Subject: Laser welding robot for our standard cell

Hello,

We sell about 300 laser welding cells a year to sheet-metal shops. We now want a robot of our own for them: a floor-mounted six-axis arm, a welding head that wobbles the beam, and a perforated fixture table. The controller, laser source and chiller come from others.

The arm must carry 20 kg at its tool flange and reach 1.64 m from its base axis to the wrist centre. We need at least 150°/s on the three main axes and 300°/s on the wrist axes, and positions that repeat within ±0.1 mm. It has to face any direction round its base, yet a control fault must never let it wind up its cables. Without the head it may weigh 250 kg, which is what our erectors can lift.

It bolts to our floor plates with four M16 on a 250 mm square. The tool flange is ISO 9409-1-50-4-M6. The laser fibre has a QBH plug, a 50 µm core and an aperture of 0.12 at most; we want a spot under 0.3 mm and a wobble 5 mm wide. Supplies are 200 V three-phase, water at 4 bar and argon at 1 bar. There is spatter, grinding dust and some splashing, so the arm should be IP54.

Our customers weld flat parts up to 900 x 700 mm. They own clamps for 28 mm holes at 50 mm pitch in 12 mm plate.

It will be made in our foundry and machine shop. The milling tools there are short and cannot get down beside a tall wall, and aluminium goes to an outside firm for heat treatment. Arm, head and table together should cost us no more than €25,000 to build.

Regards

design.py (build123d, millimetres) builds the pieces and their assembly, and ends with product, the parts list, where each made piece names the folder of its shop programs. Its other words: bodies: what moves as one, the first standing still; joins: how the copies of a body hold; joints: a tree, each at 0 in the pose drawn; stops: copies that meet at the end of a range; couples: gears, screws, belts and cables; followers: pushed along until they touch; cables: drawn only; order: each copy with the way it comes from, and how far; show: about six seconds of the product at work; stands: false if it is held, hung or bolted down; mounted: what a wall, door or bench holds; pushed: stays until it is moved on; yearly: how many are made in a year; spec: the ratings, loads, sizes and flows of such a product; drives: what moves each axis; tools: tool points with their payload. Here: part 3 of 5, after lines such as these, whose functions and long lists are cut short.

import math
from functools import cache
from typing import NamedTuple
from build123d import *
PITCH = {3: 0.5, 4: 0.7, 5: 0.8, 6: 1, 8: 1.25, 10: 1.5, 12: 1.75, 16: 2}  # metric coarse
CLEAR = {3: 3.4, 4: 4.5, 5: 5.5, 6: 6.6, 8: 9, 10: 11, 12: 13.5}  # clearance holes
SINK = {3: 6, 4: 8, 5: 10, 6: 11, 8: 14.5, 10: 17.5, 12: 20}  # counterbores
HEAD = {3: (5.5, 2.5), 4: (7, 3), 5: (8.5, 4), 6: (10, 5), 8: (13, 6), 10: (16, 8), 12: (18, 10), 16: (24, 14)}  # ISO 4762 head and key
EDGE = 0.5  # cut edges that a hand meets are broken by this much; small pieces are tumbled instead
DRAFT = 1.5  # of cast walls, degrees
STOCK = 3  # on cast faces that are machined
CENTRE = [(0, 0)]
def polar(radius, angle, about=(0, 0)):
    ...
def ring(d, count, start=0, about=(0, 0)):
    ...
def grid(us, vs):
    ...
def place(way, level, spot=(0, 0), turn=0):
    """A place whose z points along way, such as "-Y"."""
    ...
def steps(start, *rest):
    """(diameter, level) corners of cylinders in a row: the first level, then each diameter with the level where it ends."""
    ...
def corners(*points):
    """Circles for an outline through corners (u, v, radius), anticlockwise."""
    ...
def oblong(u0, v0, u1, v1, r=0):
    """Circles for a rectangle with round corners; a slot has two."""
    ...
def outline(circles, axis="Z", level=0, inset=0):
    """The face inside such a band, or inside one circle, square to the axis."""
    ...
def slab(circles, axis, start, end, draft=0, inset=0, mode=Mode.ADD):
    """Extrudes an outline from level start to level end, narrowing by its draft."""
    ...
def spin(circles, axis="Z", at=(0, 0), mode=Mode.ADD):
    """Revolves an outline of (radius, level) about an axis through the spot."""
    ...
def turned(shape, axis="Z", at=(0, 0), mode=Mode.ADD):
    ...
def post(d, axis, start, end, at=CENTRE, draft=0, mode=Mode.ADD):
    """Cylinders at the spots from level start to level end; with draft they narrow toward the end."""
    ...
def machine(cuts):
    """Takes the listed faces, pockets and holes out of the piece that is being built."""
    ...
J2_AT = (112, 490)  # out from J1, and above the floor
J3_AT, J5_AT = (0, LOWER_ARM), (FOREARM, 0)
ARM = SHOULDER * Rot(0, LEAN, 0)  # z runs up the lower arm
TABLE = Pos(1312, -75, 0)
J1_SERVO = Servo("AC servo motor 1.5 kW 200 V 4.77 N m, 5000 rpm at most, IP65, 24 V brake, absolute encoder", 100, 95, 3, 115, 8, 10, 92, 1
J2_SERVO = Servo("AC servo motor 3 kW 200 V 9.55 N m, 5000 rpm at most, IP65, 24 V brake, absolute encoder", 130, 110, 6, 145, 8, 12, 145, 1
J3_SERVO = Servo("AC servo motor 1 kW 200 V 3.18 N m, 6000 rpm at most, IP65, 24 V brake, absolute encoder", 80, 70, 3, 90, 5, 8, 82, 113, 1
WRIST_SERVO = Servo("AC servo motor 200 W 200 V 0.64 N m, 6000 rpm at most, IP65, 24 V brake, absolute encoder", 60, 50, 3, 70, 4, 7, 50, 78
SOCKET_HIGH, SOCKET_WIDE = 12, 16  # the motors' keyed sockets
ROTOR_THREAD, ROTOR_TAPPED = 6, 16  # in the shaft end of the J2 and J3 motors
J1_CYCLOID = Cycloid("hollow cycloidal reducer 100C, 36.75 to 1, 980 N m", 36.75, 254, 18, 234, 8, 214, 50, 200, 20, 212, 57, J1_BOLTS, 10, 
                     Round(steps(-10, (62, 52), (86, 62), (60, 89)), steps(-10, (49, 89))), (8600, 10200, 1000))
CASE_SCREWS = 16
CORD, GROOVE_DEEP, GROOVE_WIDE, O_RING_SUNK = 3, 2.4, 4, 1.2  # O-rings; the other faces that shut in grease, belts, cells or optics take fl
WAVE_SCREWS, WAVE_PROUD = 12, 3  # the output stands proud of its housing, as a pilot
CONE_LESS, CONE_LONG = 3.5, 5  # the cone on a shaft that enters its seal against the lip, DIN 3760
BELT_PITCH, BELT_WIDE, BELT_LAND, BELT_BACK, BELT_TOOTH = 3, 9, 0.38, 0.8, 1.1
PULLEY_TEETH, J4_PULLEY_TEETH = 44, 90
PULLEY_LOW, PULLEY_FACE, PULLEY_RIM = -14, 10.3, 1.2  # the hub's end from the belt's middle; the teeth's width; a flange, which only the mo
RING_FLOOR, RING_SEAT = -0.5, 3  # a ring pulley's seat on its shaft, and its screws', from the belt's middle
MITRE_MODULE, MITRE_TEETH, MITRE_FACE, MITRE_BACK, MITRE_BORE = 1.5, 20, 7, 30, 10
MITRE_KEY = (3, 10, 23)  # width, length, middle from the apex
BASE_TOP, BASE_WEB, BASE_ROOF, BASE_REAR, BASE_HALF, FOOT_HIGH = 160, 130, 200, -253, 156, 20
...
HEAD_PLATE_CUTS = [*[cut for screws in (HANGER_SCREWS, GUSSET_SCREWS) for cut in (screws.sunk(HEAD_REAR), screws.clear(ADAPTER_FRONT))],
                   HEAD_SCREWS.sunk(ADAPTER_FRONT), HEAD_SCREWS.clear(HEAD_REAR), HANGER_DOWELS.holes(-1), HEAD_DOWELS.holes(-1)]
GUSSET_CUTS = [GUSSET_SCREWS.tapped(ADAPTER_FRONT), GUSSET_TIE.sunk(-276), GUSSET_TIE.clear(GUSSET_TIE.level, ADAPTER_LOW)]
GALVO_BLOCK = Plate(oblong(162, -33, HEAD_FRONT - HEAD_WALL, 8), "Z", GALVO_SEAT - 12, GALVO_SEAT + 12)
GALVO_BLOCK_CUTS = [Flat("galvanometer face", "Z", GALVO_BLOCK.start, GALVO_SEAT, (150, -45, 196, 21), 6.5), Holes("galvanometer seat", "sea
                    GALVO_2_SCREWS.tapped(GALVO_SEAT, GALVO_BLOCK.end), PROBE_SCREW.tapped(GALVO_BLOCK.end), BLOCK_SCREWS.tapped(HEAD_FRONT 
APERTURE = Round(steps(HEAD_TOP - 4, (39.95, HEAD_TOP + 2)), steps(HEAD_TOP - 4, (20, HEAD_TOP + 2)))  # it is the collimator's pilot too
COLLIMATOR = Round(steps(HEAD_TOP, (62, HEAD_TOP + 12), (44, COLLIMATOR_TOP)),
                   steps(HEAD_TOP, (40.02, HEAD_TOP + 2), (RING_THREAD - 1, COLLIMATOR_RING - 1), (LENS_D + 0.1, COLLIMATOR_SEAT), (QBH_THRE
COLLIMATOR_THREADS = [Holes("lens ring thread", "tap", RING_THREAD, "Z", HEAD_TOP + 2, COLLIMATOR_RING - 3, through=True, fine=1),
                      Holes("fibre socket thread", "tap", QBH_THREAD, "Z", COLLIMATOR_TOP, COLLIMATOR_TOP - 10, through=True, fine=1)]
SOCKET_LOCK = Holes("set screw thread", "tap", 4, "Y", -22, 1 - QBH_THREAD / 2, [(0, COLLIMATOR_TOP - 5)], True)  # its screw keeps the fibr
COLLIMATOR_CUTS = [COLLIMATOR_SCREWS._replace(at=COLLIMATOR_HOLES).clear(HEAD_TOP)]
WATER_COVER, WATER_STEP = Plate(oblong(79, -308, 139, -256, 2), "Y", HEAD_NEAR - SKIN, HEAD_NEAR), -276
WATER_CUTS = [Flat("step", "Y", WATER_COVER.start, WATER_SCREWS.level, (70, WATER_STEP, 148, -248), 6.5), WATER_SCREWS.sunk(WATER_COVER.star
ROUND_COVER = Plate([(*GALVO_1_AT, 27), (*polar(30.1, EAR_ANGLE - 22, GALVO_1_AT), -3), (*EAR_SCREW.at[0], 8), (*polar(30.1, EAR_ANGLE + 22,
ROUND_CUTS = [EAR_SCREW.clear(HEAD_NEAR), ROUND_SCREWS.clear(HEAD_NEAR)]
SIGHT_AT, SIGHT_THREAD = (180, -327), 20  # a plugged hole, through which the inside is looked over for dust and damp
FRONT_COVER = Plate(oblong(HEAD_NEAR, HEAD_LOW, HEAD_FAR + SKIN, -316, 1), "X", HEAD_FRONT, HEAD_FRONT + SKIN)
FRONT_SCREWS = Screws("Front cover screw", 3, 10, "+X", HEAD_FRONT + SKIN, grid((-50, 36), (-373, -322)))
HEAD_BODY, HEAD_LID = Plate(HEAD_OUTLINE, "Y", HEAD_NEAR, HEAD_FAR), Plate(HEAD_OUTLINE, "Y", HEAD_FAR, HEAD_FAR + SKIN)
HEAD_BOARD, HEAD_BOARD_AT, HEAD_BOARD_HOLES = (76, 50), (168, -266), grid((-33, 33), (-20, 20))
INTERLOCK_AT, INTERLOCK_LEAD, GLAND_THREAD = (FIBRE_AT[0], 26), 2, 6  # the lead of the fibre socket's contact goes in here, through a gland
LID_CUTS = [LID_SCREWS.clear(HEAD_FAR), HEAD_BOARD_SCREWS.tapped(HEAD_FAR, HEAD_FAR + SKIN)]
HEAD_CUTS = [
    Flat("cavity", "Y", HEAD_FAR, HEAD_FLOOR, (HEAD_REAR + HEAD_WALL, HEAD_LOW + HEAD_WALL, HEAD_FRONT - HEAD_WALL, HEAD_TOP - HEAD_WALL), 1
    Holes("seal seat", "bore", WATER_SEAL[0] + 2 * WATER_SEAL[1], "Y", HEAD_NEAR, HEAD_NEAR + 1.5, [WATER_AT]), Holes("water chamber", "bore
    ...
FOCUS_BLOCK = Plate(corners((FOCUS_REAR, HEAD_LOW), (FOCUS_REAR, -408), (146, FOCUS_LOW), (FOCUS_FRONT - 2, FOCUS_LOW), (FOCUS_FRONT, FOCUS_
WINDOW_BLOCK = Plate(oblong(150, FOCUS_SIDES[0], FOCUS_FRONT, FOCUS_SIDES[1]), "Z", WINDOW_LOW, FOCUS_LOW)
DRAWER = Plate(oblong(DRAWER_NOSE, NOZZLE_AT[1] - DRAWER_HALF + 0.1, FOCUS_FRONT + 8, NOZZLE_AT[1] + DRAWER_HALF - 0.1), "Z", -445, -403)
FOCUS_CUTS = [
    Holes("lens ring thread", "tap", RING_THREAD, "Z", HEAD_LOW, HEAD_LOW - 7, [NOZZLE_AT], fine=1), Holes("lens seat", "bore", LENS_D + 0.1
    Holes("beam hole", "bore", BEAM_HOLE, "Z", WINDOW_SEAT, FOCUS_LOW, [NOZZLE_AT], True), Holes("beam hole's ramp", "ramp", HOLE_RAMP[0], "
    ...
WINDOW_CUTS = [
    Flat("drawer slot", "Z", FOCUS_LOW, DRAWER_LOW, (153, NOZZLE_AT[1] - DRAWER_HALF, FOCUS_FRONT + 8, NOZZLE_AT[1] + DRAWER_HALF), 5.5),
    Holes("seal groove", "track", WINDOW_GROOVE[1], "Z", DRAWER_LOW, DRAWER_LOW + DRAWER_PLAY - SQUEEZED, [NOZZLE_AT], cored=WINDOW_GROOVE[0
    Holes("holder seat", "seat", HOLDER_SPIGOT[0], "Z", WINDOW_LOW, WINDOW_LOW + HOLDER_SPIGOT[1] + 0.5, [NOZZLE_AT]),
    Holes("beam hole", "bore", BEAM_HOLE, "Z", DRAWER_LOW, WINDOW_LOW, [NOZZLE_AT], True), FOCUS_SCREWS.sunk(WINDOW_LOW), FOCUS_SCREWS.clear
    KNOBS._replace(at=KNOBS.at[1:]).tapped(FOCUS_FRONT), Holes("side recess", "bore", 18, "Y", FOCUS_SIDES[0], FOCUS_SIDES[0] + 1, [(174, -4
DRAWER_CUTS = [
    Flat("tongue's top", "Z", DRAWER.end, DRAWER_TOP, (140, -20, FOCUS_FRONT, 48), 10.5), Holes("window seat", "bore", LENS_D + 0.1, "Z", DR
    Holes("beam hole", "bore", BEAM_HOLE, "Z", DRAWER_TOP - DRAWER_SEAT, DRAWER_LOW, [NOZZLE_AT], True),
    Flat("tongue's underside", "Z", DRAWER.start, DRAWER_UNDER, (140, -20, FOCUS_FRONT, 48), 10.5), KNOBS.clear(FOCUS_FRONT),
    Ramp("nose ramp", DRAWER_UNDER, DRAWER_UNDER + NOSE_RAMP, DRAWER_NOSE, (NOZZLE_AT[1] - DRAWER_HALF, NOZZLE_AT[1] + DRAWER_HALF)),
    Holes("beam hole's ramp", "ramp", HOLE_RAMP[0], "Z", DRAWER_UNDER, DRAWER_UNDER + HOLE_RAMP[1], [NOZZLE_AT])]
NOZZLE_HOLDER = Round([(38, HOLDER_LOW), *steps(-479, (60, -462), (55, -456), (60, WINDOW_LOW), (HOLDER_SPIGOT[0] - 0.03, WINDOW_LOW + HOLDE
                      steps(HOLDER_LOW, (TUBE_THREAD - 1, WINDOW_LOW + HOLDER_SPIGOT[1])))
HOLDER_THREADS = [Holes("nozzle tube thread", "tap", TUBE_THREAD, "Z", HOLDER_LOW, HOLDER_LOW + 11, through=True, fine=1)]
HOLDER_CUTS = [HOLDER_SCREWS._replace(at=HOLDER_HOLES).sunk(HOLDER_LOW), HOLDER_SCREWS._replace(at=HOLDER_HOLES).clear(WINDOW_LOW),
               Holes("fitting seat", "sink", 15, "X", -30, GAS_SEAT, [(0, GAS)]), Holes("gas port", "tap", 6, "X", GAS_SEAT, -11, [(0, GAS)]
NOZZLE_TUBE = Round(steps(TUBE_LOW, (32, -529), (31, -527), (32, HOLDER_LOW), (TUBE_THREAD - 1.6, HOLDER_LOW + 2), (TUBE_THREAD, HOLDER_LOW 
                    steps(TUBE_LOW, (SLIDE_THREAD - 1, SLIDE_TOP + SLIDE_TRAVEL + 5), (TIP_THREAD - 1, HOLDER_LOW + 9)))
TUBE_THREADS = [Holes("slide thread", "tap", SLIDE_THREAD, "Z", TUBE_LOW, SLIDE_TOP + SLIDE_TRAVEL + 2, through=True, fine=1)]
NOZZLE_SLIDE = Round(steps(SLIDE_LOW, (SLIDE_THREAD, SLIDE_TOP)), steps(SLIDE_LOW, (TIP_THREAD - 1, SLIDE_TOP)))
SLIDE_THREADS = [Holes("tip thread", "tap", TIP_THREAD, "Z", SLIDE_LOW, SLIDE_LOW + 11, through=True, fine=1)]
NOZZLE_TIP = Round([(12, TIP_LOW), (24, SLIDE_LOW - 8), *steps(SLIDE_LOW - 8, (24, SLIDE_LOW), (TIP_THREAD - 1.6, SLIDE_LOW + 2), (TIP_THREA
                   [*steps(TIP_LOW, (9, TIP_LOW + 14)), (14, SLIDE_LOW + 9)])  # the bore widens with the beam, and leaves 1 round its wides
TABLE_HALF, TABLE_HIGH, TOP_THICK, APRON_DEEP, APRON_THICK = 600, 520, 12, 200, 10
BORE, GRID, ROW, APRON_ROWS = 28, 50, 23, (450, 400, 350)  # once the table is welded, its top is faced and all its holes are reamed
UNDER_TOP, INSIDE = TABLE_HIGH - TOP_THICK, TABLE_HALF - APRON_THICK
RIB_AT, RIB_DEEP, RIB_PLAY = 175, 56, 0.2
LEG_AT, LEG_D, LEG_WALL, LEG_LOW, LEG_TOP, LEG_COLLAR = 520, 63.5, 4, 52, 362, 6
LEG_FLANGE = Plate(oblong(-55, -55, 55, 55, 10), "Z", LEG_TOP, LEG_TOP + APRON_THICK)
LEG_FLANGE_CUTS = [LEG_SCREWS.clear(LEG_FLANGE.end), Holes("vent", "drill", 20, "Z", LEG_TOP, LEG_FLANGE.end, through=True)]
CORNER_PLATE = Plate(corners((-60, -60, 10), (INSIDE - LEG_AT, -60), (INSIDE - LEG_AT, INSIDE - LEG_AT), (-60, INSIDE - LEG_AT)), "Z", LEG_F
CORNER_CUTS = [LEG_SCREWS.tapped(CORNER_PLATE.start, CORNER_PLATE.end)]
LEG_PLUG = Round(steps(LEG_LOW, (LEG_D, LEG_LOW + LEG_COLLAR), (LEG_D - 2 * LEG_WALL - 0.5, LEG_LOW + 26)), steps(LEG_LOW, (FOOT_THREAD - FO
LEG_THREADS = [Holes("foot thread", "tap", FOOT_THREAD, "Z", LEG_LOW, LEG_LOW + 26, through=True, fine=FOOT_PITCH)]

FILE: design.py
TURRET_JUNCTION = Rot(0, 0, JUNCTION_ANGLE) * Pos(JUNCTION_OUT, 0, DECK)
BONDS = [place("+X", BASE_REAR, EARTH_SCREW.at[0], 90), place("-X", TAIL_WALL, BASE_BOND.at[0], -90), ARM * place("-Y", BOND_BOSS, ARM_BOND.at[0], 90)]
QUARTERS = [TABLE * Rot(0, 0, turn) for turn in (0, 90, 180, 270)]
LEGS = [quarter * Pos(LEG_AT, LEG_AT) for quarter in QUARTERS]


# ---------------------------------------------------------------- castings: each body, the room that its core leaves, and the machined piece
def drafted(circles, start, end, inset=0):
    """Lofts an outline along y from level start to level end, narrowing by its draft."""
    lean = abs(end - start) * math.tan(math.radians(DRAFT))
    loft([outline(circles, "Y", start, inset), outline(circles, "Y", end, inset + lean)], ruled=True)


def rounded(circles, axis, start, end, r=3, draft=0):
    """An extruded outline whose end edges are rounded too."""
    with BuildPart() as block:
        slab(circles, axis, start, end, draft)
        fillet(block.faces().filter_by(getattr(Axis, axis)).edges(), r)
    return block.part

def base_body():
    with BuildPart() as body:
        spin(BASE_DRUM)
        slab(BASE_TAIL, "Z", -STOCK, BASE_ROOF, 1.1)
        fillet([edge for edge in body.edges(Select.NEW) if edge.center().Z < BASE_TOP], 5)
        slab(BASE_SOLE, "Z", -STOCK, FOOT_HIGH, DRAFT)
        slab(oblong(-214, -45, -100, 45, 8), "Z", BASE_ROOF - 1, PAD_TOP, 3)
        with BuildPart() as ribs:  # two ribs on each front foot
            for turn in (-45, 45):
                for side in (-1, 1):
                    line = [(100, FOOT_RIB[0]), (196, FOOT_RIB[0]), (186, FOOT_RIB[1]), (100, FOOT_RIB[1] + 12)][::side]
                    slab(corners(*[polar(math.hypot(u, v), turn + side * math.degrees(math.atan2(v, u))) for u, v in line]), "Z", FOOT_HIGH - 1, 68, DRAFT)
            spin(corners((0, 0), (200, 0), (194, FOOT_HIGH + 3), (150, 40, 80), (122, 66), (0, 66)), mode=Mode.INTERSECT)
        for side in (-1, 1):
            slab([(65, 65 * side, 48), (ANCHOR, ANCHOR * side, FOOT_R)], "Z", -STOCK, FOOT_HIGH, DRAFT)
        post(ANCHOR_BOSS[0], "Z", FOOT_HIGH - 1, ANCHOR_BOSS[1], ANCHORS, 20)
        spin(corners((0, BASE_WEB + STOCK), (96, BASE_WEB + STOCK, 4), (98, BASE_ROOF + 14), (0, BASE_ROOF + 14)), mode=Mode.SUBTRACT)
        post(252, "Z", BASE_ROOF + 14, BASE_TOP + STOCK, draft=DRAFT, mode=Mode.SUBTRACT)
    return body.part


def base_room():
    with BuildPart() as room:
        spin(corners((0, -30), (108, -30), (107, 20), (104, BASE_WEB - 14, 12), (21, BASE_WEB - 14), (20, BASE_WEB + 20), (0, BASE_WEB + 20)))
        slab(oblong(-130, 22, 130, 178, 12), "X", -285, -240)
        add(rounded(oblong(-243, -137, TAIL_WALL, 137, 10), "Z", 17, BASE_ROOF - 17))
        with BuildPart() as neck:  # it follows the drum, whose rim keeps one thickness all round
            slab(oblong(-72, 17.5, 72, TROUGH_ROOF, 10), "X", -200, -90)
            spin(BASE_RIM, mode=Mode.SUBTRACT)
            fillet(neck.edges(Select.NEW), 3)
        post(30, "Z", BASE_ROOF, BASE_ROOF - EYE_DEEP - 14, BASE_EYES, 3, Mode.SUBTRACT)
        slab(oblong(-71, 18, 71, BASE_WEB - 18, 10), "X", -140, -70)
    return room.part


def make_base():
    with BuildPart() as base:
        add(base_body())
        add(base_room(), mode=Mode.SUBTRACT)
        machine(BASE_CUTS)
    return base.part


def connector_box_body():
    with BuildPart() as body:
        slab(oblong(-BOX_HALF[0], -BOX_HALF[1], *BOX_HALF, 5), "X", STOCK, -BOX_LONG - STOCK, 1.1)
    return body.part


def connector_box_room():
    with BuildPart() as room:  # a cross, which leaves a screw boss in each corner
        slab(oblong(BOX_WALL - BOX_HALF[0], -39, BOX_HALF[0] - BOX_WALL, 39, 6), "X", STOCK + 1, 8 - BOX_LONG, 1.1)
        slab(oblong(-26, -50, 26, 50, 6), "X", STOCK + 1, 8 - BOX_LONG, 1.1)
        fillet(room.faces().sort_by(Axis.X)[0].edges(), 3)
    return room.part


def make_connector_box():
    with BuildPart() as box:
        add(connector_box_body())
        add(connector_box_room(), mode=Mode.SUBTRACT)
        machine(BOX_CUTS)
    return box.part


def turntable_body():
    with BuildPart() as body:  # turntable and shoulder bracket are two castings
        spin(corners((STEP_R - 0.5, CARRIER - 6), (STEP_R, SKIRT - STOCK, 2), (DECK_R - 1.3, SKIRT - STOCK, 3), (DECK_R, DECK + STOCK), (21, DECK + STOCK), (22, GEAR_ROOM - STOCK), (59, GEAR_ROOM - STOCK, 4), (60, CARRIER - 6)))
        slab(oblong(*BRACKET_FOOT, 4), "Z", DECK + STOCK, 247, DRAFT)
    return body.part


def make_turntable():
    with BuildPart() as turntable:
        add(turntable_body())
        machine(TURNTABLE_CUTS)
    return turntable.part


def bracket_body():
    x0, y0, x1, y1 = BRACKET_FOOT
    with BuildPart() as body:
        slab(CHEEK, "Y", y0, y1, 1.1)
        with BuildPart(mode=Mode.SUBTRACT):  # behind the cheek only the front rim and the foot stand
            drafted([(100, 250, 20), *CHEEK[1:-1]], y1 + 1, CHEEK_BACK, CHEEK_RIM + 1)
            slab(corners((-30, 300), (112, 300), (112, 640), (-30, 640)), "Y", y1 + 1, CHEEK_BACK, DRAFT)
            slab(oblong(-40, 240, 200, DECK + 34), "Y", CHEEK_BACK - 1, y1 + 2, DRAFT, mode=Mode.SUBTRACT)
        slab(corners((y1 + 1, 490), (y1 + 1, 640), (24, 640)), "X", 0, 240, mode=Mode.SUBTRACT)  # the rim runs out toward the top
        slab(oblong(0, 200, 220, DECK - STOCK), "Y", y1 + 1, y0 - 1, 1.1, mode=Mode.SUBTRACT)
        post(170, "Y", CHEEK_BACK - 1, J2_MOTOR_FACE + STOCK, [J2_AT], DRAFT)
        fillet(body.edges(Select.NEW), 5)
        slab(oblong(62, DECK + 20, 76, 430, 4), "Y", CHEEK_BACK - 1, J2_MOTOR_FACE - 4, DRAFT)
        for land in ([(*J2_AT, LAND_R)], LAND_TONGUE):
            slab(land, "Y", y0, LAND_FACE, 20)
    return body.part


def bracket_room():
    with BuildPart() as room:
        spin(corners((0, -50), (75, -50), (77, CHEEK_FACE), (76, 1 - STOCK, 4), (19, 1 - STOCK), (20, J2_MOTOR_FACE + STOCK), (19, 70), (0, 70)), "Y", J2_AT)
    return room.part


def make_shoulder_bracket():
    with BuildPart() as bracket:
        add(bracket_body())
        add(bracket_room(), mode=Mode.SUBTRACT)
        machine([BRACKET_TOOLING, *BRACKET_CUTS])
    return bracket.part


def guard_body():
    with BuildPart() as body:
        slab(GUARD_BOWL, "Y", GUARD_PART, GUARD_FACE + 1, DRAFT)
        fillet(body.faces().sort_by(Axis.Y)[0].edges(), 15)
        spin(GUARD, "Y")
    return body.part


def guard_room():
    with BuildPart() as room:
        spin(GUARD_ROOM, "Y")
        slab(oblong(-127, -122, -96, -85, 6), "X", *ENTRY_WINDOW)  # cable window
    return room.part


def make_shoulder_guard():
    with BuildPart() as guard:
        add(guard_body())
        add(guard_room(), mode=Mode.SUBTRACT)
        machine(GUARD_CUTS)
    return guard.part


def arm_body():
    with BuildPart() as body:
        drafted(ARM_OUTLINE, ARM_OUT - STOCK, ARM_IN)
        fillet(body.faces().sort_by(Axis.Y)[-1].edges(), 4)
        for d, face, at in ((J2_HUB, J2_FACE, CENTRE), (J3_HUB, J3_FACE, [J3_AT])):
            post(d, "Y", ARM_IN - 1, face + STOCK, at, DRAFT)
            fillet(body.edges(Select.NEW), 3)
    return body.part


def arm_room():
    with BuildPart() as room:
        drafted(ARM_OUTLINE, ARM_OUT + ARM_WALL, ARM_IN - ARM_WALL, ARM_WALL)
        fillet(room.faces().filter_by(Axis.Y).edges(), 4)
        post(48, "Y", ARM_IN, ARM_OUT, STOP_SCREWS.at, mode=Mode.SUBTRACT)
        post(17, "Y", ARM_IN, ARM_OUT, ARM_COVER_SCREWS.at, mode=Mode.SUBTRACT)
        post(16, "Y", ARM_IN, BOND_BOSS - STOCK, ARM_BOND.at, mode=Mode.SUBTRACT)
        for clamp_ring, tube in ARM_WELLS:
            x, z, r = clamp_ring.outline[0]
            post(tube, "Y", ARM_IN, ARM_OUT, [(x, z)], mode=Mode.SUBTRACT)
            post(2 * r + 2, "Y", clamp_ring.end - STOCK, ARM_OUT - 30, [(x, z)], -1)
        for window in ARM_WINDOWS:
            slab(window, "Y", ARM_OUT + ARM_WALL + 1, ARM_OUT - 30, DRAFT)
    return room.part


def make_lower_arm():
    with BuildPart() as arm:
        add(arm_body())
        add(arm_room(), mode=Mode.SUBTRACT)
        machine(ARM_CUTS)
    return arm.part


def faceted(start, end, edge, inset=0):
    """The arm's outline from level start to level end, where its edge is a facet with blends."""
    lean = (start - end - edge) * math.tan(math.radians(DRAFT))
    with BuildPart() as block:
        loft([outline(ARM_OUTLINE, "Y", level, inset + more) for level, more in ((start, 0), (end + edge, lean), (end, lean + edge))], ruled=True)
        fillet([each for each in block.edges() if each.bounding_box().size.Y < 0.01 and each.center().Y < start - 1], SKIN_BLEND)
    return block.part


def arm_cover_body():
    with BuildPart() as body:
        add(faceted(ARM_OUT + STOCK, ARM_SKIN, SKIN_EDGE))
        post(2 * CAP_R - 2, "Y", ARM_OUT, ARM_SKIN - STOCK, [J3_AT], DRAFT)
        for spot in PADS:
            for level, less in ((ARM_SKIN + 1, 0), (ARM_SKIN - 3, 1), (ARM_SKIN - 5, 4)):
                with BuildSketch(place("-Y", level, spot, PAD_TURN)):
                    Ellipse(PAD_SIZE[0] - less, PAD_SIZE[1] - less)
            loft(ruled=True)
    return body.part


def arm_cover_room():
    with BuildPart() as room:
        add(faceted(ARM_OUT + STOCK + 1, ARM_SKIN + SKIN_WALL, SKIN_EDGE - 2, SKIN_WALL + 1))
        for d, top, screws in ((14, ARM_OUT + STOCK, ARM_COVER_SCREWS), (16, ARM_SKIN + 9, CAP_SCREWS)):
            post(d, "Y", ARM_SKIN + SKIN_WALL - 1, top, screws.at, 3, Mode.SUBTRACT)
            fillet(room.edges(Select.NEW), 2)
    return room.part


def make_arm_cover():
    with BuildPart() as cover:
        add(arm_cover_body())
        add(arm_cover_room(), mode=Mode.SUBTRACT)
        machine(ARM_COVER_CUTS)
    return cover.part


def cap_body():
    with BuildPart() as body:
        spin(CAP, "Y")
    return body.part


def cap_room():
    with BuildPart() as room:
        spin(CAP_ROOM, "Y")
        post(13, "Y", -CAP_HIGH, STOCK, CAP_HOLES, 3, Mode.SUBTRACT)
        fillet(room.edges(Select.NEW), 2)
    return room.part


def make_elbow_cap():
    with BuildPart() as cap:
        add(cap_body())
        add(cap_room(), mode=Mode.SUBTRACT)
        machine(CAP_CUTS)
    return cap.part


def elbow_body():
    with BuildPart() as body:
        spin(ELBOW_BODY, "X")
        spin(BARREL, "Y")
        fillet([edge for edge in body.edges(Select.NEW) if edge.center().Y < -5], 8)
        spin(HUMP, "X", HUMP_AT)
        fillet(body.edges(Select.NEW), 5)
        post(169, "X", NOSE + STOCK, NOSE_END + 2 * STOCK, mode=Mode.SUBTRACT)  # only the hump reaches out over the nose ring
        post(ELBOW_RING + 5, "Y", 1, ELBOW_FAR + STOCK + 1, draft=DRAFT)
        slab(oblong(-200, -200, 250, 200), "Y", ELBOW_FAR + STOCK, 150, mode=Mode.SUBTRACT)
        slab(corners((16, 60), (16, 113, 3), (-22, 114, 60), (-56, 101, 3), (-40, 60)), "Y", -60, GUARD_FACE + 1, DRAFT)  # rib on the barrel
        slab(oblong(96, -25, 148, 25, 4), "Y", -60, GUARD_FACE + 1, 5)  # the lug for the J3 stop
        slab(oblong(140, -19, 173, 19, 8), "Y", -60, -108, 3)  # pad on the nose
        slab(oblong(J3_DRAIN[0] - 10, DRAIN_PAD, J3_DRAIN[0] + 10, -60, 3), "Y", 0, DRAIN_WAY - 10, DRAFT)
    return body.part


def elbow_room():
    with BuildPart() as room:
        spin(ELBOW_ROOM, "X")
        spin(HUMP_ROOM, "X", HUMP_AT)
        spin(BARREL_ROOM, "Y")
        slab(oblong(-200, -200, 250, 200), "Y", ELBOW_FAR - 15, 150, mode=Mode.SUBTRACT)
        post(ELBOW_MOUTH + 2, "Y", 60, ELBOW_FAR + 30, draft=DRAFT)
        with BuildPart(mode=Mode.SUBTRACT):  # the wall that carries the J3 reducer and motor
            spin(J3_WALL, "Y")
            slab(oblong(MOUNT.start - 4, -26, MOUNT.end + 6, 24, 3), "Y", -46, FENCE, DRAFT)
            post(96, "X", J4_BELT_AT - 8, J4_SEAT, mode=Mode.SUBTRACT)  # room for the J4 pulley and its belt
            slab(oblong(J3_DRAIN[0] - 8, -125, J3_DRAIN[0] + 8, -50), "Y", DRAIN_WAY - 8, DRAIN_WAY + 8)
            post(128, "Y", J3_SEAT - STOCK - 1, J3_FLOOR - STOCK, draft=DRAFT, mode=Mode.SUBTRACT)
            post(30, "Y", J3_FLOOR - STOCK - 1, 0, mode=Mode.SUBTRACT)
            slab(oblong(-34, -140, 34, -91, 8), "Y", -70, 0, mode=Mode.SUBTRACT)  # cable window
            slab(oblong(94, -140, 140, 140), "Y", -70, 0, mode=Mode.SUBTRACT)
    return room.part


def make_elbow_housing():
    with BuildPart() as housing:
        add(elbow_body())
        add(elbow_room(), mode=Mode.SUBTRACT)
        machine(ELBOW_CUTS)
    return housing.part


def dome_body():
    with BuildPart() as body:
        spin(DOME, "Y")
    return body.part


def dome_room():
    with BuildPart() as room:
        spin(DOME_ROOM, "Y")
    return room.part


def make_elbow_motor_cover():
    with BuildPart() as cover:
        add(dome_body())
        add(dome_room(), mode=Mode.SUBTRACT)
        machine(DOME_CUTS)
    return cover.part


def forearm_body():
    with BuildPart() as body:
        for side in (-1, 1):
            slab(FOREARM_BOX, "Y", 0, side * (SIDE + STOCK), DRAFT)
            slab(oblong(490, HATCH_SEAT - STOCK, 632, -40, 5), "Y", 0, side * 37, DRAFT)
        spin(corners((0, TUBE_REAR - STOCK - 1.5), (TUBE_D / 2, TUBE_REAR - STOCK), (TUBE_D / 2, SIDE_REAR), (0, SIDE_REAR)), "X")
        fillet(body.edges(Select.NEW), 8)
        for x, side in grid(HOSE_PADS, (-1, 1)):
            slab(oblong(x - HOSE_PAD[0] / 2, HATCH_SEAT - STOCK, x + HOSE_PAD[0] / 2, -30, 3), "Y", 0, side * HOSE_PAD[1] / 2, DRAFT)
        for side, front in ((-1, BOX_FRONT - 14), (1, LAP - 12)):  # recesses for the motor plates
            add(rounded([(SIDE_REAR, 0, 43), (front - 12, -31, 12), (front - 12, 31, 12)], "Y", side * (SIDE + STOCK + 4), side * (WRIST_MOTOR_FACE + STOCK), 2, 3), mode=Mode.SUBTRACT)
        slab(oblong(LAP + STOCK, -70, 900, 70), "Y", SIDE + STOCK + 1, FORK_IN + STOCK, DRAFT, mode=Mode.SUBTRACT)
    return body.part


def forearm_room():
    with BuildPart() as room:
        spin(corners((0, 170), (35, 170), (35, 226), (TUBE_D / 2 - TUBE_WALL, 240, 10), (TUBE_D / 2 - TUBE_WALL, 476), (0, 476)), "X")
        with BuildPart() as box:  # it follows the round rear end, and leaves no heavy corners there
            add(rounded([(SIDE_REAR, 0, ROOM_R), (*J5_AT, ROOM_R)], "Y", -ROOM_HALF, ROOM_HALF, ROOM_CORNER))
            split(bisect_by=Plane.YZ.offset(FRONT_WALL), keep=Keep.BOTTOM)
            fillet(box.faces().sort_by(Axis.X)[-1].edges(), 3)
        post(FRONT_HOLE, "X", FRONT_WALL - 1, BOX_FRONT + 1)
        slab(oblong(BOX_FRONT, -80, 880, 80), "Y", -FORK_IN, 80)  # the gap of the fork
        post(FORK_BOSS_D + 1, "Y", -FORK_IN - 1, STOCK - FORK_BOSS, [J5_AT], DRAFT, Mode.SUBTRACT)
        post(68, "Y", -30, -95, [J5_AT], DRAFT)
        for (x, _), side in ((J5_MOTOR_AT, -1), (J6_MOTOR_AT, 1)):  # windows for the motors
            slab(oblong(x - 35, -45, x + 35, 34, 4), "Y", side * 40, side * 95, DRAFT)
        slab(oblong(512, -22, 610, 22, 10), "Z", -45, -90)  # hatch
        post(18, "Y", 30, 50, CHEEK_SCREWS.at, mode=Mode.SUBTRACT)
    return room.part


def make_forearm():
    with BuildPart() as forearm:
        add(forearm_body())
        add(forearm_room(), mode=Mode.SUBTRACT)
        machine(FOREARM_CUTS)
    return forearm.part


def cheek_body():
    with BuildPart() as body:
        slab(CHEEK_OUTLINE, "Y", SIDE + STOCK, FORK_IN, DRAFT)
        slab(oblong(LAP - STOCK + 1, -SIDE_R + 1, BOX_FRONT + 2, SIDE_R - 1, 1), "Y", FORK_IN + 1, FORK_IN - STOCK, DRAFT)
        post(FORK_BOSS_D + 1, "Y", FORK_IN + 1, FORK_BOSS - STOCK, [J5_AT], DRAFT)
        post(52, "Y", FORK_BOSS - STOCK - 1, SIDE + STOCK + 1, [J5_AT], 2, Mode.SUBTRACT)
    return body.part


def make_fork_cheek():
    with BuildPart() as cheek:
        add(cheek_body())
        machine(CHEEK_CUTS)
    return cheek.part


def side_cover_body():
    with BuildPart() as body:
        slab(SIDE_OUTLINE, "Y", -STOCK, SIDE_DEEP, DRAFT)
        fillet(body.faces().sort_by(Axis.Y)[-1].edges(), 7)
    return body.part


def side_cover_room():
    with BuildPart() as room:
        slab(SIDE_OUTLINE, "Y", -STOCK - 1, SIDE_DEEP - 4, DRAFT, 4.5)
        fillet(room.faces().sort_by(Axis.Y)[-1].edges(), 3)
        post(12, "Y", -STOCK, SIDE_DEEP, SIDE_SCREWS.at, -2, Mode.SUBTRACT)
    return room.part


def make_side_cover():
    with BuildPart() as cover:
        add(side_cover_body())
        add(side_cover_room(), mode=Mode.SUBTRACT)
        machine(SIDE_CUTS)
    return cover.part


def wrist_body():
    with BuildPart() as body:
        for side in (-1, 1):
            slab([(0, 0, WRIST_R), (-33, -56, 10), (33, -56, 10)], "Y", 0, side * (WRIST_HALF + STOCK), DRAFT)
        spin(WRIST_BARREL)
    return body.part


def wrist_room():
    with BuildPart() as room:
        spin(corners((0, -120), (29, -120), (29, -48), (16, -48), (16, 0), (0, 0)))
        post(49, "Y", J5_RING_SEAT + STOCK, 65, draft=DRAFT)
    return room.part


def make_wrist_housing():
    with BuildPart() as housing:
        add(wrist_body())
        add(wrist_room(), mode=Mode.SUBTRACT)
        machine(WRIST_CUTS)
    return housing.part


def hood_block(profile, near, far, inset=0):
    """The cable cover's box or its hump with square edges, or what lies so far inside it."""
    with BuildPart() as block:
        slab(profile, "Y", near - 2, far + 2, 0, inset)
        slab(corners((near - 1, DECK - 20, 4), (far + 1, DECK - 20, 4), (far - 2.5, 440, 4), (near + 2.5, 440, 4)), "X", -150, 0, 0, inset, Mode.INTERSECT)
    return block.part


def hood_rounded(profile, near, far, inset=0):
    with BuildPart() as block:
        add(hood_block(profile, near, far, inset))
        sides = block.faces().sort_by(Axis.Y)
        fillet(sides[0].edges() + sides[-1].edges(), HOOD_FILLET + HOOD_WALL - inset)
    return block.part


def hood_body():
    with BuildPart() as body:
        add(hood_rounded(HOOD_LOW, HOOD_NEAR, HOOD_FAR))
        add(hood_rounded(HOOD_HIGH, HOOD_STEP, HOOD_FAR - 1))
        fillet(body.edges(Select.NEW), HOOD_FILLET)
        for recess in HOOD_RECESSES:  # each screw sits in one
            add(rounded(recess, "Z", HOOD_SCREWS.level, 430, HOOD_FILLET, -1.1), mode=Mode.SUBTRACT)
        slab(oblong(-150, -140, 0, -20), "Z", DECK - 20, DECK, mode=Mode.SUBTRACT)
    return body.part


def hood_room():
    with BuildPart() as room:
        add(hood_block(HOOD_LOW, HOOD_NEAR, HOOD_FAR, HOOD_WALL))
        slab(oblong(-150, -140, 0, -20), "Z", DECK - 20, DECK - 1, mode=Mode.SUBTRACT)
        for recess in HOOD_RECESSES:
            slab(recess, "Z", DECK - 2, 430, -1.1, -HOOD_WALL, Mode.SUBTRACT)
        fillet([edge for edge in room.edges() if edge.center().Z > DECK], HOOD_FILLET)
        add(hood_rounded(HOOD_HIGH, HOOD_STEP, HOOD_FAR - 1, HOOD_WALL))
    return room.part


def hood_notch(start, end, top):
    lean = (top - DECK) * math.tan(math.radians(NOTCH_LEAN))
    return corners((start, DECK), (end, DECK), (end - lean, top, 6), (start + lean, top, 6))


def make_cable_cover():
    with BuildPart() as cover:
        add(hood_body())
        add(hood_room(), mode=Mode.SUBTRACT)
        machine([HOOD_SCREWS.clear(DECK)])
        for axis, level, *size in HOOD_NOTCHES:
            slab(hood_notch(*size), axis, level - 5, level + 2, mode=Mode.SUBTRACT)
    return cover.part


# ---------------------------------------------------------------- turned pieces
def turned_piece(shape, axis="Z", cuts=()):
    with BuildPart() as piece:
        turned(shape, axis)
        machine(cuts)
    return piece.part


def involute(radius, base):
    pressure = math.acos(min(base / radius, 1))
    return math.degrees(math.tan(pressure) - pressure)


def flank(module, teeth, backlash):
    """One flank of a 20 degree tooth from root to tip, as (radius, angle from the tooth's middle)."""
    pitch = module * teeth / 2
    base, root = pitch * math.cos(math.radians(20)), pitch - 1.25 * module
    half = 90 / teeth - math.degrees(backlash / 2 / pitch) + involute(pitch, base)
    return [(r, half - involute(r, base)) for r in (root, max(base, pitch - 0.8 * module), pitch, pitch + 0.5 * module, pitch + module)]


def cut_teeth(teeth, low, high):
    """Cuts the tooth gaps into a blank; a tooth points along +x."""
    side = [polar(r, angle - 180 / teeth) for r, angle in flank(MODULE, teeth, BACKLASH)]
    other = [(x, -y) for x, y in side]
    with BuildSketch() as gap:
        with BuildLine():
            for line in (side, other):
                Line(*line[:2])
                Spline(*line[1:])
            Line(side[0], other[0])
            Polyline(side[-1], (side[-1][0] + MODULE, 0), other[-1])
        make_face()
    with BuildSketch(Plane.XY.offset(low)) as gaps:
        with PolarLocations(0, teeth, 180 / teeth):
            add(gap.sketch)
    extrude(gaps.sketch, high - low, dir=(0, 0, 1), mode=Mode.SUBTRACT)


def cut_hub_keyway(bore, wide, low, high):
    slab(oblong(0, -wide / 2, hub_keyway(bore, wide), wide / 2), "Z", low, high, mode=Mode.SUBTRACT)


def make_j1_cable_tube():
    return turned_piece(J1_TUBE, "Z", TUBE_CUTS)


def make_j1_gear():
    with BuildPart() as gear:
        turned(GEAR_BLANK)
        machine(GEAR_CUTS)
        cut_teeth(GEAR_TEETH, GEAR_LOW, GEAR_HIGH)
    return gear.part


def make_j1_pinion():
    with BuildPart() as pinion:
        turned(PINION_BLANK)
        machine(PINION_CUTS)
        cut_hub_keyway(J1_SERVO.shaft, J1_SERVO.key[0], PINION_LOW, PINION_TOP)
        cut_teeth(PINION_TEETH, PINION_LOW, PINION_HIGH)
    return pinion.part


def make_j1_stop_dog():
    return turned_piece(DOG, "Z", DOG_CUTS)

def make_j4_hub():
    return turned_piece(J4_HUB, "X", HUB_CUTS)


def make_j4_flange():
    return turned_piece(J4_FLANGE, "X", J4_FLANGE_CUTS)


def make_j4_bearing_spacer():
    return turned_piece(J4_SPACER, "X")


def make_nose_ring():
    return turned_piece(NOSE_RING, "X", NOSE_CUTS)


def make_j4_cable_liner():
    return turned_piece(J4_LINER, "X")


def make_bearing_cartridge():
    return turned_piece(CARTRIDGE, "Y", CARTRIDGE_CUTS)


def make_cross_shaft():
    return turned_piece(CROSS_SHAFT, "Y", CROSS_KEYS)


def make_j6_stub_shaft():
    return turned_piece(J6_STUB, "Z", STUB_CUTS)


def make_tool_flange():
    return turned_piece(TOOL_FLANGE, "Z", FLANGE_CUTS)


def make_aperture():
    return turned_piece(APERTURE)


def make_collimator_barrel():
    return turned_piece(COLLIMATOR, "Z", [*COLLIMATOR_THREADS, *COLLIMATOR_CUTS, SOCKET_LOCK])


def make_nozzle_holder():
    return turned_piece(NOZZLE_HOLDER, "Z", HOLDER_THREADS + HOLDER_CUTS)


def make_nozzle_tube():
    return turned_piece(NOZZLE_TUBE, "Z", TUBE_THREADS)


def make_nozzle_slide():
    return turned_piece(NOZZLE_SLIDE, "Z", SLIDE_THREADS)


def make_nozzle_tip():
    return turned_piece(NOZZLE_TIP)


def make_leg_plug():
    return turned_piece(LEG_PLUG, "Z", LEG_THREADS)


def make_crush_tube():
    with BuildPart() as tube:
        post(CRUSH_D, "Z", 0, CRUSH_LONG)
        post(CRUSH_D - 2 * CRUSH_WALL, "Z", 0, CRUSH_LONG, mode=Mode.SUBTRACT)
    return tube.part


def make_leg_tube():
    with BuildPart() as tube:
        post(LEG_D, "Z", LEG_LOW + LEG_COLLAR, LEG_TOP)
        post(LEG_D - 2 * LEG_WALL, "Z", LEG_LOW, LEG_TOP, mode=Mode.SUBTRACT)
    return tube.part


# ---------------------------------------------------------------- milled pieces and plates
def plate_piece(plate, cuts):
    with BuildPart() as piece:
        slab(*plate)
        machine(cuts)
    return piece.part


def make_zero_block():
    return plate_piece(ZERO_BLOCK, ZERO_CUTS)


def make_j1_stop_trough():
    return plate_piece(TROUGH, TROUGH_CUTS)


def make_j1_stop_slider():
    return plate_piece(SLIDER, SLIDER_CUTS)


def make_connector_plate():
    return plate_piece(CONNECTOR_PLATE, PLATE_CUTS)


def make_j2_clamp_ring():
    return plate_piece(J2_RING, J2_RING_CUTS)


def make_j3_clamp_ring():
    return plate_piece(J3_RING, J3_RING_CUTS)


def make_j4_clamp_ring():
    return plate_piece(J4_RING, J4_RING_CUTS)


def make_j5_clamp_ring():
    return plate_piece(J5_RING, J5_RING_CUTS)


def make_j4_motor_bracket():
    return plate_piece(MOUNT, MOUNT_CUTS)


def make_elbow_plate():
    with BuildPart() as plate:
        post(REAR_PLATE, "X", REAR_SCREWS.level, ELBOW_REAR)
        machine(REAR_CUTS)
    return plate.part


def make_motor_plate():
    return plate_piece(MOTOR_PLATE, MOTOR_PLATE_SLIDES + MOTOR_PLATE_CUTS)


def make_hatch():
    return plate_piece(HATCH, HATCH_CUTS)


def make_adapter_block():
    return plate_piece(ADAPTER, ADAPTER_CUTS)


def make_head_plate():
    return plate_piece(HEAD_PLATE, HEAD_PLATE_CUTS)


def make_gusset():
    return plate_piece(GUSSET, GUSSET_CUTS)


def make_head_body():
    return plate_piece(HEAD_BODY, HEAD_CUTS)


def make_head_lid():
    return plate_piece(HEAD_LID, LID_CUTS)


def make_water_cover():
    return plate_piece(WATER_COVER, WATER_CUTS)


def make_front_cover():
    return plate_piece(FRONT_COVER, [FRONT_SCREWS.clear(HEAD_FRONT)])


def make_round_cover():
    return plate_piece(ROUND_COVER, ROUND_CUTS)


def make_galvanometer_block():
    return plate_piece(GALVO_BLOCK, GALVO_BLOCK_CUTS)


def make_focus_block():
    return plate_piece(FOCUS_BLOCK, FOCUS_CUTS)


def make_window_block():
    return plate_piece(WINDOW_BLOCK, WINDOW_CUTS)


def make_window_drawer():
    return plate_piece(DRAWER, DRAWER_CUTS)


def make_leg_flange():
    return plate_piece(LEG_FLANGE, LEG_FLANGE_CUTS)


def make_corner_plate():
    return plate_piece(CORNER_PLATE, CORNER_CUTS)


def table_bore(thick):
    """What a reamed hole takes out of a plate that lies below z = 0; both mouths are countersunk."""
    return ring_piece([(BORE + 2 * EDGE, -thick), (BORE, EDGE - thick), (BORE, -EDGE), (BORE + 2 * EDGE, 0)])


def make_table_top():
    with BuildPart() as top:
        with BuildSketch(Plane.XY.offset(UNDER_TOP)):
            Rectangle(2 * TABLE_HALF, 2 * TABLE_HALF)
        extrude(amount=TOP_THICK)
        chamfer(top.edges().group_by(Axis.Z)[-1], EDGE)
        with Locations((0, 0, TABLE_HIGH)), GridLocations(GRID, GRID, ROW, ROW):
            add(table_bore(TOP_THICK), mode=Mode.SUBTRACT)
    return top.part


def make_apron():
    with BuildPart() as apron:  # the four lap round the table, each covering the end of the next
        with BuildSketch(Plane.XZ.offset(INSIDE)):
            with Locations((-TABLE_HALF, TABLE_HIGH - APRON_DEEP)):
                Rectangle(TABLE_HALF + INSIDE, APRON_DEEP - TOP_THICK, align=Align.MIN)
        extrude(amount=APRON_THICK)
        chamfer([*apron.edges().filter_by(Axis.X).group_by(Axis.Z)[0], apron.edges().filter_by(Axis.Z).group_by(Axis.Y)[0].sort_by(Axis.X)[0]], EDGE)  # its seams stay square
        with Locations(*[place("-Y", -TABLE_HALF, (0, z)) for z in APRON_ROWS]), GridLocations(GRID, 0, ROW, 1):
            add(table_bore(APRON_THICK), mode=Mode.SUBTRACT)
    return apron.part


def make_table_rib():
    with BuildPart() as rib:  # half-lapped into the two that cross it
        with BuildSketch(Plane.XZ):
            Rectangle(2 * INSIDE, RIB_DEEP)
        extrude(amount=APRON_THICK / 2, both=True)
        chamfer(rib.faces().filter_by(Axis.Y).edges(), EDGE)
        with Locations(*[(x, 0, RIB_DEEP / 2) for x in (-RIB_AT, RIB_AT)]):
            Box(APRON_THICK + RIB_PLAY, APRON_THICK, RIB_DEEP + RIB_PLAY, mode=Mode.SUBTRACT)
    return rib.part


def bare_board(size, holes, small=()):
    with BuildPart() as board:
        with BuildSketch():
            Rectangle(*size)
            with Locations(*holes):
                Circle(1.6, mode=Mode.SUBTRACT)
        extrude(amount=BOARD_THICK)
        for spot in small:
            post(2.64, "Z", 0, BOARD_THICK, [spot], mode=Mode.SUBTRACT)
    return board.part


def make_battery_board():
    return bare_board(BATTERY_BOARD, BATTERY_HOLES, [(u, row + v) for row in CELLS for u, v in CELL_HOLDER_HOLES])


def make_head_board():
    return bare_board(HEAD_BOARD, HEAD_BOARD_HOLES)


# ---------------------------------------------------------------- bought parts, modelled simply
def hexagon(flats, low, high, mode=Mode.ADD):
    slab(corners(*ring(flats / math.cos(math.radians(30)), 6)), "Z", low, high, mode=mode)


def ring_piece(outside, inside=()):
    """A body of revolution about z through (diameter, level) corners."""
    ends = [(0, outside[0][1]), (0, outside[-1][1])]
    with BuildPart() as piece:
        spin(corners(*[(d / 2, z) for d, z in [*outside, *(inside or ends)[::-1]]]))
    return piece.part


@cache
def make_screw(d, length):
    head, key = HEAD[d]
    with BuildPart() as screw:
        add(ring_piece([(d - PITCH[d], -length), (d, PITCH[d] / 2 - length), (d, 0), (head, 0), (head, 0.9 * d), (head - 0.2 * d, d)]))
        hexagon(key, d / 2, d, Mode.SUBTRACT)
    return screw.part


def fitted(frame, screws):
    lift = Pos(0, 0, screws.washer[2] if screws.washer else 0)
    return [frame * spot * lift * make_screw(screws.d, screws.length) for spot in screws.places]


def under(frame, screws):
    return [frame * spot * make_spacer(*screws.washer) for spot in screws.places]


def make_set_screw(d, length):
    with BuildPart() as screw:
        add(ring_piece([(0.75 * d, -length), (d, d / 8 - length), (d, 0)]))
        hexagon(d / 2, -d / 2, 0, Mode.SUBTRACT)
    return screw.part


def make_dowel(d, length):
    return ring_piece([(0.8 * d, 0), (d, 0.1 * d), (d, length - 0.1 * d), (0.8 * d, length)])


def pinned(frame, dowels):
    return [frame * place(dowels.way, dowels.level, spot) * Pos(0, 0, -dowels.length / 2) * make_dowel(dowels.d, dowels.length) for spot in dowels.at]


def make_key(wide, long):
    with BuildPart() as key:
        with BuildSketch():
            SlotOverall(long, wide, rotation=90)
        extrude(amount=wide)
    return key.part


def keyed(frame, key, shaft):
    """A parallel key as it lies in the +x side of a shaft along z."""
    wide, long, middle = key
    return frame * place("+X", shaft / 2 - 0.6 * wide, (0, middle)) * make_key(wide, long)


def make_spacer(bore, outside, width):
    return ring_piece(steps(0, (outside, width)), steps(0, (bore, width)))


def make_inner_ring(bore, outside, width):
    return make_spacer(bore, bore + 0.32 * (outside - bore), width)


def make_outer_ring(bore, outside, width):
    return make_spacer(bore + 0.32 * (outside - bore) + 0.1, outside, width)


def make_support_ring(size, outer):
    bore, outside, width = size
    track = bore + 0.32 * (outside - bore)
    with BuildPart() as bearing_ring:
        add(make_outer_ring(*size) if outer else make_inner_ring(*size))
        with Locations((0, 0, width / 4 - 0.02 * outer)):
            add(make_spacer(track - 1, (track + outside) / 2 + 0.1 * outer, width / 2 + 0.04 * outer), mode=Mode.SUBTRACT if outer else Mode.ADD)
    return bearing_ring.part


def make_lip_seal(bore, outside, width):
    """The air side lies on z = 0."""
    lip, wall = bore + 0.5 * width, outside - 0.5 * width
    section = [(outside - 1, 0), (outside, 0.5), (outside, width), (wall, width), (wall, 0.3 * width), (lip + 1, 0.3 * width), (lip + 1, 0.9 * width), (lip - 1, 0.9 * width), (bore, 0.7 * width), (lip - 1, 0)]
    with BuildPart() as seal:
        spin(corners(*[(d / 2, z) for d, z in section]))
    return seal.part


def make_dust_seal(bore, outside, width):
    """Its back lies on z = 0, and its lip runs on a face 4 beyond its front."""
    return ring_piece([(outside - 1, 0), (outside, 0.5), (outside, width), (bore + 4, width), (bore + 4.5, width + 4)], [(bore, 0), (bore, width), (bore + 2.5, width + 4)])


def make_o_ring(bore, cord):
    with BuildPart() as seal:
        Torus((bore + cord) / 2, cord / 2)
    return seal.part


def motor_section(servo, low, high):
    """A length of a motor's square frame, fluted for its screws."""
    half = servo.frame / 2
    slab(oblong(-half, -half, half, half, 3), "Z", low, high)
    reach = servo.pcd / 2 * math.sqrt(0.5) - HEAD[servo.screw][0] / 2 - 0.5
    for u, v in grid((reach, -reach - half), (reach, -reach - half)):
        slab(oblong(u, v, u + half, v + half, HEAD[servo.screw][0] / 2), "Z", low, high, mode=Mode.SUBTRACT)


def motor_socket(servo, level):
    slab(oblong(-SOCKET_WIDE / 2, level - 7, SOCKET_WIDE / 2, level + 7, 2), "X", 0.3 * servo.frame, servo.frame / 2 + SOCKET_HIGH)


def make_stator(servo):
    half = servo.frame / 2
    with BuildPart() as stator:
        motor_section(servo, -servo.stator, -servo.flange)
        slab(oblong(-half, -half, half, half, 4), "Z", -servo.flange, 0)
        post(servo.pilot - 0.02, "Z", 0, servo.pilot_high)
        post(CLEAR[servo.screw], "Z", -servo.flange, 0, ring(servo.pcd, 4, 45), mode=Mode.SUBTRACT)
        post(servo.shaft + 0.1, "Z", -servo.stator, servo.pilot_high, mode=Mode.SUBTRACT)
        post(half + 1, "Z", -servo.stator, -servo.flange - 4, mode=Mode.SUBTRACT)
    return stator.part


def make_rotor(servo):
    with BuildPart() as rotor:
        add(ring_piece(steps(-servo.brake - 6, (servo.shaft, 0.1 - servo.stator), (servo.frame / 2, -servo.flange - 4.1), (servo.shaft - 0.01, servo.shaft_long))))
        machine([keyway(servo.key, servo.shaft, "Z", servo.key[2])])
        if servo in (J2_SERVO, J3_SERVO):
            post(ROTOR_THREAD, "Z", servo.shaft_long - ROTOR_TAPPED, servo.shaft_long, mode=Mode.SUBTRACT)
    return rotor.part


def make_brake(servo):
    with BuildPart() as brake:  # it carries the socket for the motor's power and its own coil
        motor_section(servo, -servo.brake, -servo.stator)
        motor_socket(servo, servo.power)
        post(servo.shaft + 0.1, "Z", -servo.brake, -servo.stator, mode=Mode.SUBTRACT)
    return brake.part


def make_encoder(servo):
    with BuildPart() as encoder:
        post(0.85 * servo.frame, "Z", -servo.encoder, -servo.brake)
        fillet(encoder.edges().sort_by(Axis.Z)[0], 3)
        motor_socket(servo, servo.signal)
        post(servo.shaft + 1, "Z", -servo.brake - 7, -servo.brake, mode=Mode.SUBTRACT)
    return encoder.part


def cycloid_drum(unit):
    drum = unit.pilot - 24
    return steps(-unit.depth, (drum, 0), (drum + 12, unit.thick), (drum, unit.top + 0.5))


def make_cycloid_case(unit):
    room = [(d + 0.1, z + 0.05 * (z == unit.thick) - 0.05 * (z == 0)) for d, z in cycloid_drum(unit)[:-1]] + [(unit.pilot - 23.9, unit.top)]
    holes = ring(unit.pcd, CASE_SCREWS, 11.25)
    with BuildPart() as case:
        add(ring_piece(steps(-unit.depth, (unit.pilot - 0.03, 0), (unit.flange, unit.thick), (unit.body - 0.03, unit.top)), room))
        post(CLEAR[unit.screw], "Z", 0, unit.thick, holes, mode=Mode.SUBTRACT)
        if unit is J1_CYCLOID:
            post(SINK[unit.screw], "Z", J1_CASE.level - BASE_TOP, unit.thick, holes, mode=Mode.SUBTRACT)
            with Locations(Rot(0, 0, DRAIN_ANGLE) * place("+X", unit.body / 2 - 10, (0, DRAIN_HIGH - BASE_TOP))):
                Cylinder(4, 20, mode=Mode.SUBTRACT)
    return case.part

def make_cycloid_carrier(unit, pin=None):
    boss = steps(unit.out, (unit.boss - 0.03, unit.out + 5)) if unit.boss else []
    with BuildPart() as carrier:
        add(ring_piece(cycloid_drum(unit) + steps(unit.top + 0.5, (unit.face - 0.03, unit.out)) + boss))
        for (d, low), (_, high) in zip(unit.input.outside[::2], unit.input.outside[1::2]):
            post(d + 0.2, "Z", low - 0.2, high + 0.2, mode=Mode.SUBTRACT)
        post(unit.input.outside[-1][0] + 0.2, "Z", -unit.depth, unit.out + 5, mode=Mode.SUBTRACT)
        post(unit.bolt, "Z", unit.out - 2.2 * unit.bolt, unit.out, unit.bolts, mode=Mode.SUBTRACT)
        if pin:
            post(J2_DOWEL.d, "Z", unit.out - J2_DOWEL.length / 2, unit.out, [pin], mode=Mode.SUBTRACT)
        with Locations((0, 0, unit.out - GROOVE_DEEP)):
            add(make_spacer(unit.seal - 1, unit.seal - 1 + 2 * GROOVE_WIDE, GROOVE_DEEP), mode=Mode.SUBTRACT)
    return carrier.part


def make_cycloid_input(unit, servo=None):
    with BuildPart() as shaft:
        add(ring_piece(*unit.input))
        if servo:
            d, end = unit.input.outside[0]
            spin(corners(((d - CONE_LESS) / 2, end), (d / 2 + 1, end), (d / 2 + 1, end + CONE_LONG), (d / 2, end + CONE_LONG)), mode=Mode.SUBTRACT)
            cut_hub_keyway(servo.shaft, servo.key[0], unit.input.inside[0][1], unit.input.inside[1][1])
        else:
            post(GEAR_SCREWS.d, "Z", GEAR_LOW - BASE_TOP - 10, GEAR_LOW - BASE_TOP, GEAR_SCREWS.at, mode=Mode.SUBTRACT)
    return shaft.part


def make_wave_housing(unit):
    with BuildPart() as housing:
        add(ring_piece(steps(-unit.depth, (unit.body - 0.03, 0), (unit.flange, unit.thick), (unit.body, unit.out - WAVE_PROUD)),
                       steps(-unit.depth, (unit.input + 0.1, -unit.depth + 8), (unit.face + 0.1, -0.05), (unit.face + 6.1, unit.thick + 0.05), (unit.face + 0.1, unit.out - WAVE_PROUD))))
        post(CLEAR[unit.screw], "Z", 0, unit.thick, ring(unit.pcd, WAVE_SCREWS), mode=Mode.SUBTRACT)
    return housing.part


def make_wave_output(unit, dowel=None):
    """The flexspline's cup with the inner race of the crossed roller bearing."""
    with BuildPart() as output:
        add(ring_piece(steps(9 - unit.depth, (unit.face, 0), (unit.face + 6, unit.thick), (unit.face - 0.01, unit.out)),
                       steps(9 - unit.depth, (unit.face - 4, 0), (unit.input + 0.1, unit.thick + 0.05), (unit.bore, unit.out))))
        post(unit.bolt, "Z", unit.out - 9, unit.out, unit.bolts, mode=Mode.SUBTRACT)
        if dowel:
            post(dowel.d, "Z", unit.out - dowel.length / 2, unit.out, dowel.at, mode=Mode.SUBTRACT)
    return output.part


def make_wave_generator(unit):
    with BuildPart() as generator:
        add(ring_piece(steps(-unit.tail, (unit.input, 8.05 - unit.depth), (unit.face - 4.2, 18 - unit.depth), (unit.input, unit.thick)), steps(-unit.tail, (unit.bore, unit.thick))))
        post(unit.input_screw, "Z", -unit.tail, 8 - unit.tail, ring(unit.input_pcd, 6), mode=Mode.SUBTRACT)
    return generator.part


def pitch_radius(teeth):
    return teeth * BELT_PITCH / (2 * math.pi)


def toothed_wheel(teeth, flanged=False):
    """The teeth and flanges of a pulley, about z = 0; a groove lies on +x."""
    tip, step = pitch_radius(teeth) - BELT_LAND, 360 / teeth
    groove = ((tip, -0.35), (tip - 1.3, -0.22), (tip - 1.3, 0.22), (tip, 0.35))
    with BuildSketch() as wheel:
        Polygon(*[polar(r, (k + share) * step) for k in range(teeth) for r, share in groove], align=None)
    extrude(wheel.sketch, PULLEY_FACE / 2, both=True)
    for side in (-1, 1) * flanged:
        post(2 * tip + 4.5, "Z", side * PULLEY_FACE / 2, side * (PULLEY_FACE / 2 + (PULLEY_RIM if side > 0 else 0.35)))


def make_keyed_pulley(flanged):
    with BuildPart() as pulley:
        toothed_wheel(PULLEY_TEETH, flanged)
        post(28, "Z", PULLEY_LOW + 1, 0)
        post(16, "Z", PULLEY_LOW, 0)
        post(WRIST_SERVO.shaft, "Z", PULLEY_LOW, PULLEY_FACE, mode=Mode.SUBTRACT)
        cut_hub_keyway(WRIST_SERVO.shaft, WRIST_SERVO.key[0], PULLEY_LOW, PULLEY_FACE)
        post(4, "Y", 0, 30, mode=Mode.SUBTRACT)
    return pulley.part


def make_ring_pulley(teeth, unit):
    with BuildPart() as pulley:
        toothed_wheel(teeth)
        post(unit.input + 0.02, "Z", -PULLEY_FACE, RING_FLOOR, mode=Mode.SUBTRACT)
        post(unit.input + 0.5, "Z", RING_SEAT, PULLEY_FACE, mode=Mode.SUBTRACT)
        post(unit.bore, "Z", RING_FLOOR, RING_SEAT, mode=Mode.SUBTRACT)
        post(CLEAR[unit.input_screw], "Z", RING_FLOOR, RING_SEAT, ring(unit.input_pcd, 6), mode=Mode.SUBTRACT)
    return pulley.part


def make_belt(teeth, distance, driven=PULLEY_TEETH):
    """The driven pulley turns about z at the origin, the motor's at x = distance."""
    big, small = pitch_radius(driven), pitch_radius(PULLEY_TEETH)
    lean = math.asin((big - small) / distance)
    wrap, run = big * (math.pi / 2 + lean), distance * math.cos(lean)

    def on_belt(s, out):
        """The point that lies s along the pitch line from the driven pulley's far side, and so far outside it."""
        if s > teeth * BELT_PITCH / 2 or s < 0:
            x, y = on_belt(min(abs(s), teeth * BELT_PITCH - s), out)
            return x, -y
        turn = math.pi - min(s, wrap) / big - max(s - wrap - run, 0) / small
        share = min(max(s - wrap, 0) / run, 1)
        return polar(big + share * (small - big) + out, math.degrees(turn), (share * distance, 0))

    tooth = ((-0.95, 0), (-0.5, BELT_TOOTH), (0.5, BELT_TOOTH), (0.95, 0))
    with BuildPart() as belt:
        with BuildSketch():
            add(outline([(0, 0, big + BELT_BACK), (distance, 0, small + BELT_BACK)]))
            Polygon(*[on_belt(k * BELT_PITCH + u, -BELT_LAND - deep) for k in range(teeth) for u, deep in tooth][::-1], align=None, mode=Mode.SUBTRACT)
        extrude(amount=BELT_WIDE / 2, both=True)
    return belt.part


def make_mitre_gear():
    """The cones' apex is the origin, and the hub looks up. The curved Zerol teeth are drawn straight"""
    pitch, slant = MITRE_MODULE * MITRE_TEETH / 2, math.sqrt(0.5)
    cone, root = pitch / slant, 1.25 * MITRE_MODULE * slant
    toe = 1 - MITRE_FACE / cone
    side = flank(MITRE_MODULE, MITRE_TEETH / slant, 0.12)
    side = [polar(r, angle) for r, angle in [(side[0][0] - 0.4, side[0][1]), *side[1:]]]
    heel = [Vector(pitch + (u - cone) * slant, v, pitch - (u - cone) * slant) for u, v in side + [(u, -v) for u, v in side[::-1]]]
    tooth = Solid.make_loft([Wire.make_polygon([corner * share for corner in heel]) for share in (0.995, toe + 0.005)], ruled=True)
    with BuildPart() as gear:
        add(ring_piece([(2 * toe * (pitch - root), toe * (pitch + root)), (2 * (pitch - root), pitch + root), (25, 17.5), (25, MITRE_BACK)], steps(toe * (pitch + root), (MITRE_BORE, MITRE_BACK))))
        with PolarLocations(0, MITRE_TEETH):
            add(tooth)
        cut_hub_keyway(MITRE_BORE, MITRE_KEY[0], 0, MITRE_BACK)
        post(4, "Y", 0, 20, [(0, MITRE_KEY[2])], mode=Mode.SUBTRACT)
    return gear.part


def make_grease_nipple():
    with BuildPart() as nipple:
        add(ring_piece([*steps(-5.5, (6, 3), (4.5, 6)), (6.5, 7.5), (6.5, 8.5), (4, 10.5)]))
        hexagon(7, 0, 3)
    return nipple.part


def make_elbow_nipple():
    """Its head looks along +x."""
    with BuildPart() as nipple:
        post(8, "Z", -5.5, 0)
        slab(oblong(-4.5, -4.5, 4.5, 4.5, 1), "Z", 0, 12.5)
        spin(corners((0, 4), (2.25, 4), (2.25, 9.5), (3.25, 11), (3.25, 12), (2, 14), (0, 14)), "X", (0, 8))
    return nipple.part


def make_taper_plug():
    with BuildPart() as plug:
        post(8, "Z", -8, 0)
        hexagon(4, -4, 0, Mode.SUBTRACT)
    return plug.part


def make_sight_plug():
    with BuildPart() as plug:
        add(ring_piece(steps(-14, (SIGHT_THREAD, 0), (25, 4))))
        post(3, "Z", 1, 4, ring(15, 4, 45), mode=Mode.SUBTRACT)
    return plug.part


def make_screw_plug(d, long, collar, thick, key):
    with BuildPart() as plug:
        add(ring_piece(steps(-long, (d, 0), (collar, thick))))
        hexagon(key, thick - 0.7 * key, thick, Mode.SUBTRACT)
    return plug.part


def make_drain_elbow():
    """As it sits on the J1 reducer, pointing along +x."""
    case = J1_CYCLOID.body / 2
    with BuildPart() as elbow:
        post(8, "X", case - 8, case + 2, [(0, DRAIN_HIGH)])
        post(11, "X", case + 2, DRAIN_OUT, [(0, DRAIN_HIGH)])
        post(15, "Z", DRAIN_HIGH - 12, DRAIN_HIGH + 7, [(DRAIN_OUT, 0)])
        post(11, "Z", DRAIN_LOW, DRAIN_HIGH, [(DRAIN_OUT, 0)])
    return elbow.part


def make_push_in_fitting():
    with BuildPart() as fitting:
        hexagon(12, 0, 4)
        add(ring_piece(steps(-5, (6, 0), (11.8, 16.5), (8, 17.5), (11, 19))))
        add(ring_piece(steps(-5, (3, 2), (6, 19))), mode=Mode.SUBTRACT)
    return fitting.part


def make_gland():
    """Its seal is drawn closed on the lead."""
    with BuildPart() as gland:
        add(ring_piece([*steps(-6, (GLAND_THREAD, 5), (7.8, 11)), (5, 13)]))
        hexagon(8, 0, 3)
        hexagon(8, 5, 9)
        post(INTERLOCK_LEAD, "Z", -6, 13, mode=Mode.SUBTRACT)
    return gland.part


def make_standoff():
    with BuildPart() as standoff:
        hexagon(5.5, 0, STANDOFF)
        post(3, "Z", -4, 0)
        post(3, "Z", STANDOFF - 6, STANDOFF, mode=Mode.SUBTRACT)
    return standoff.part
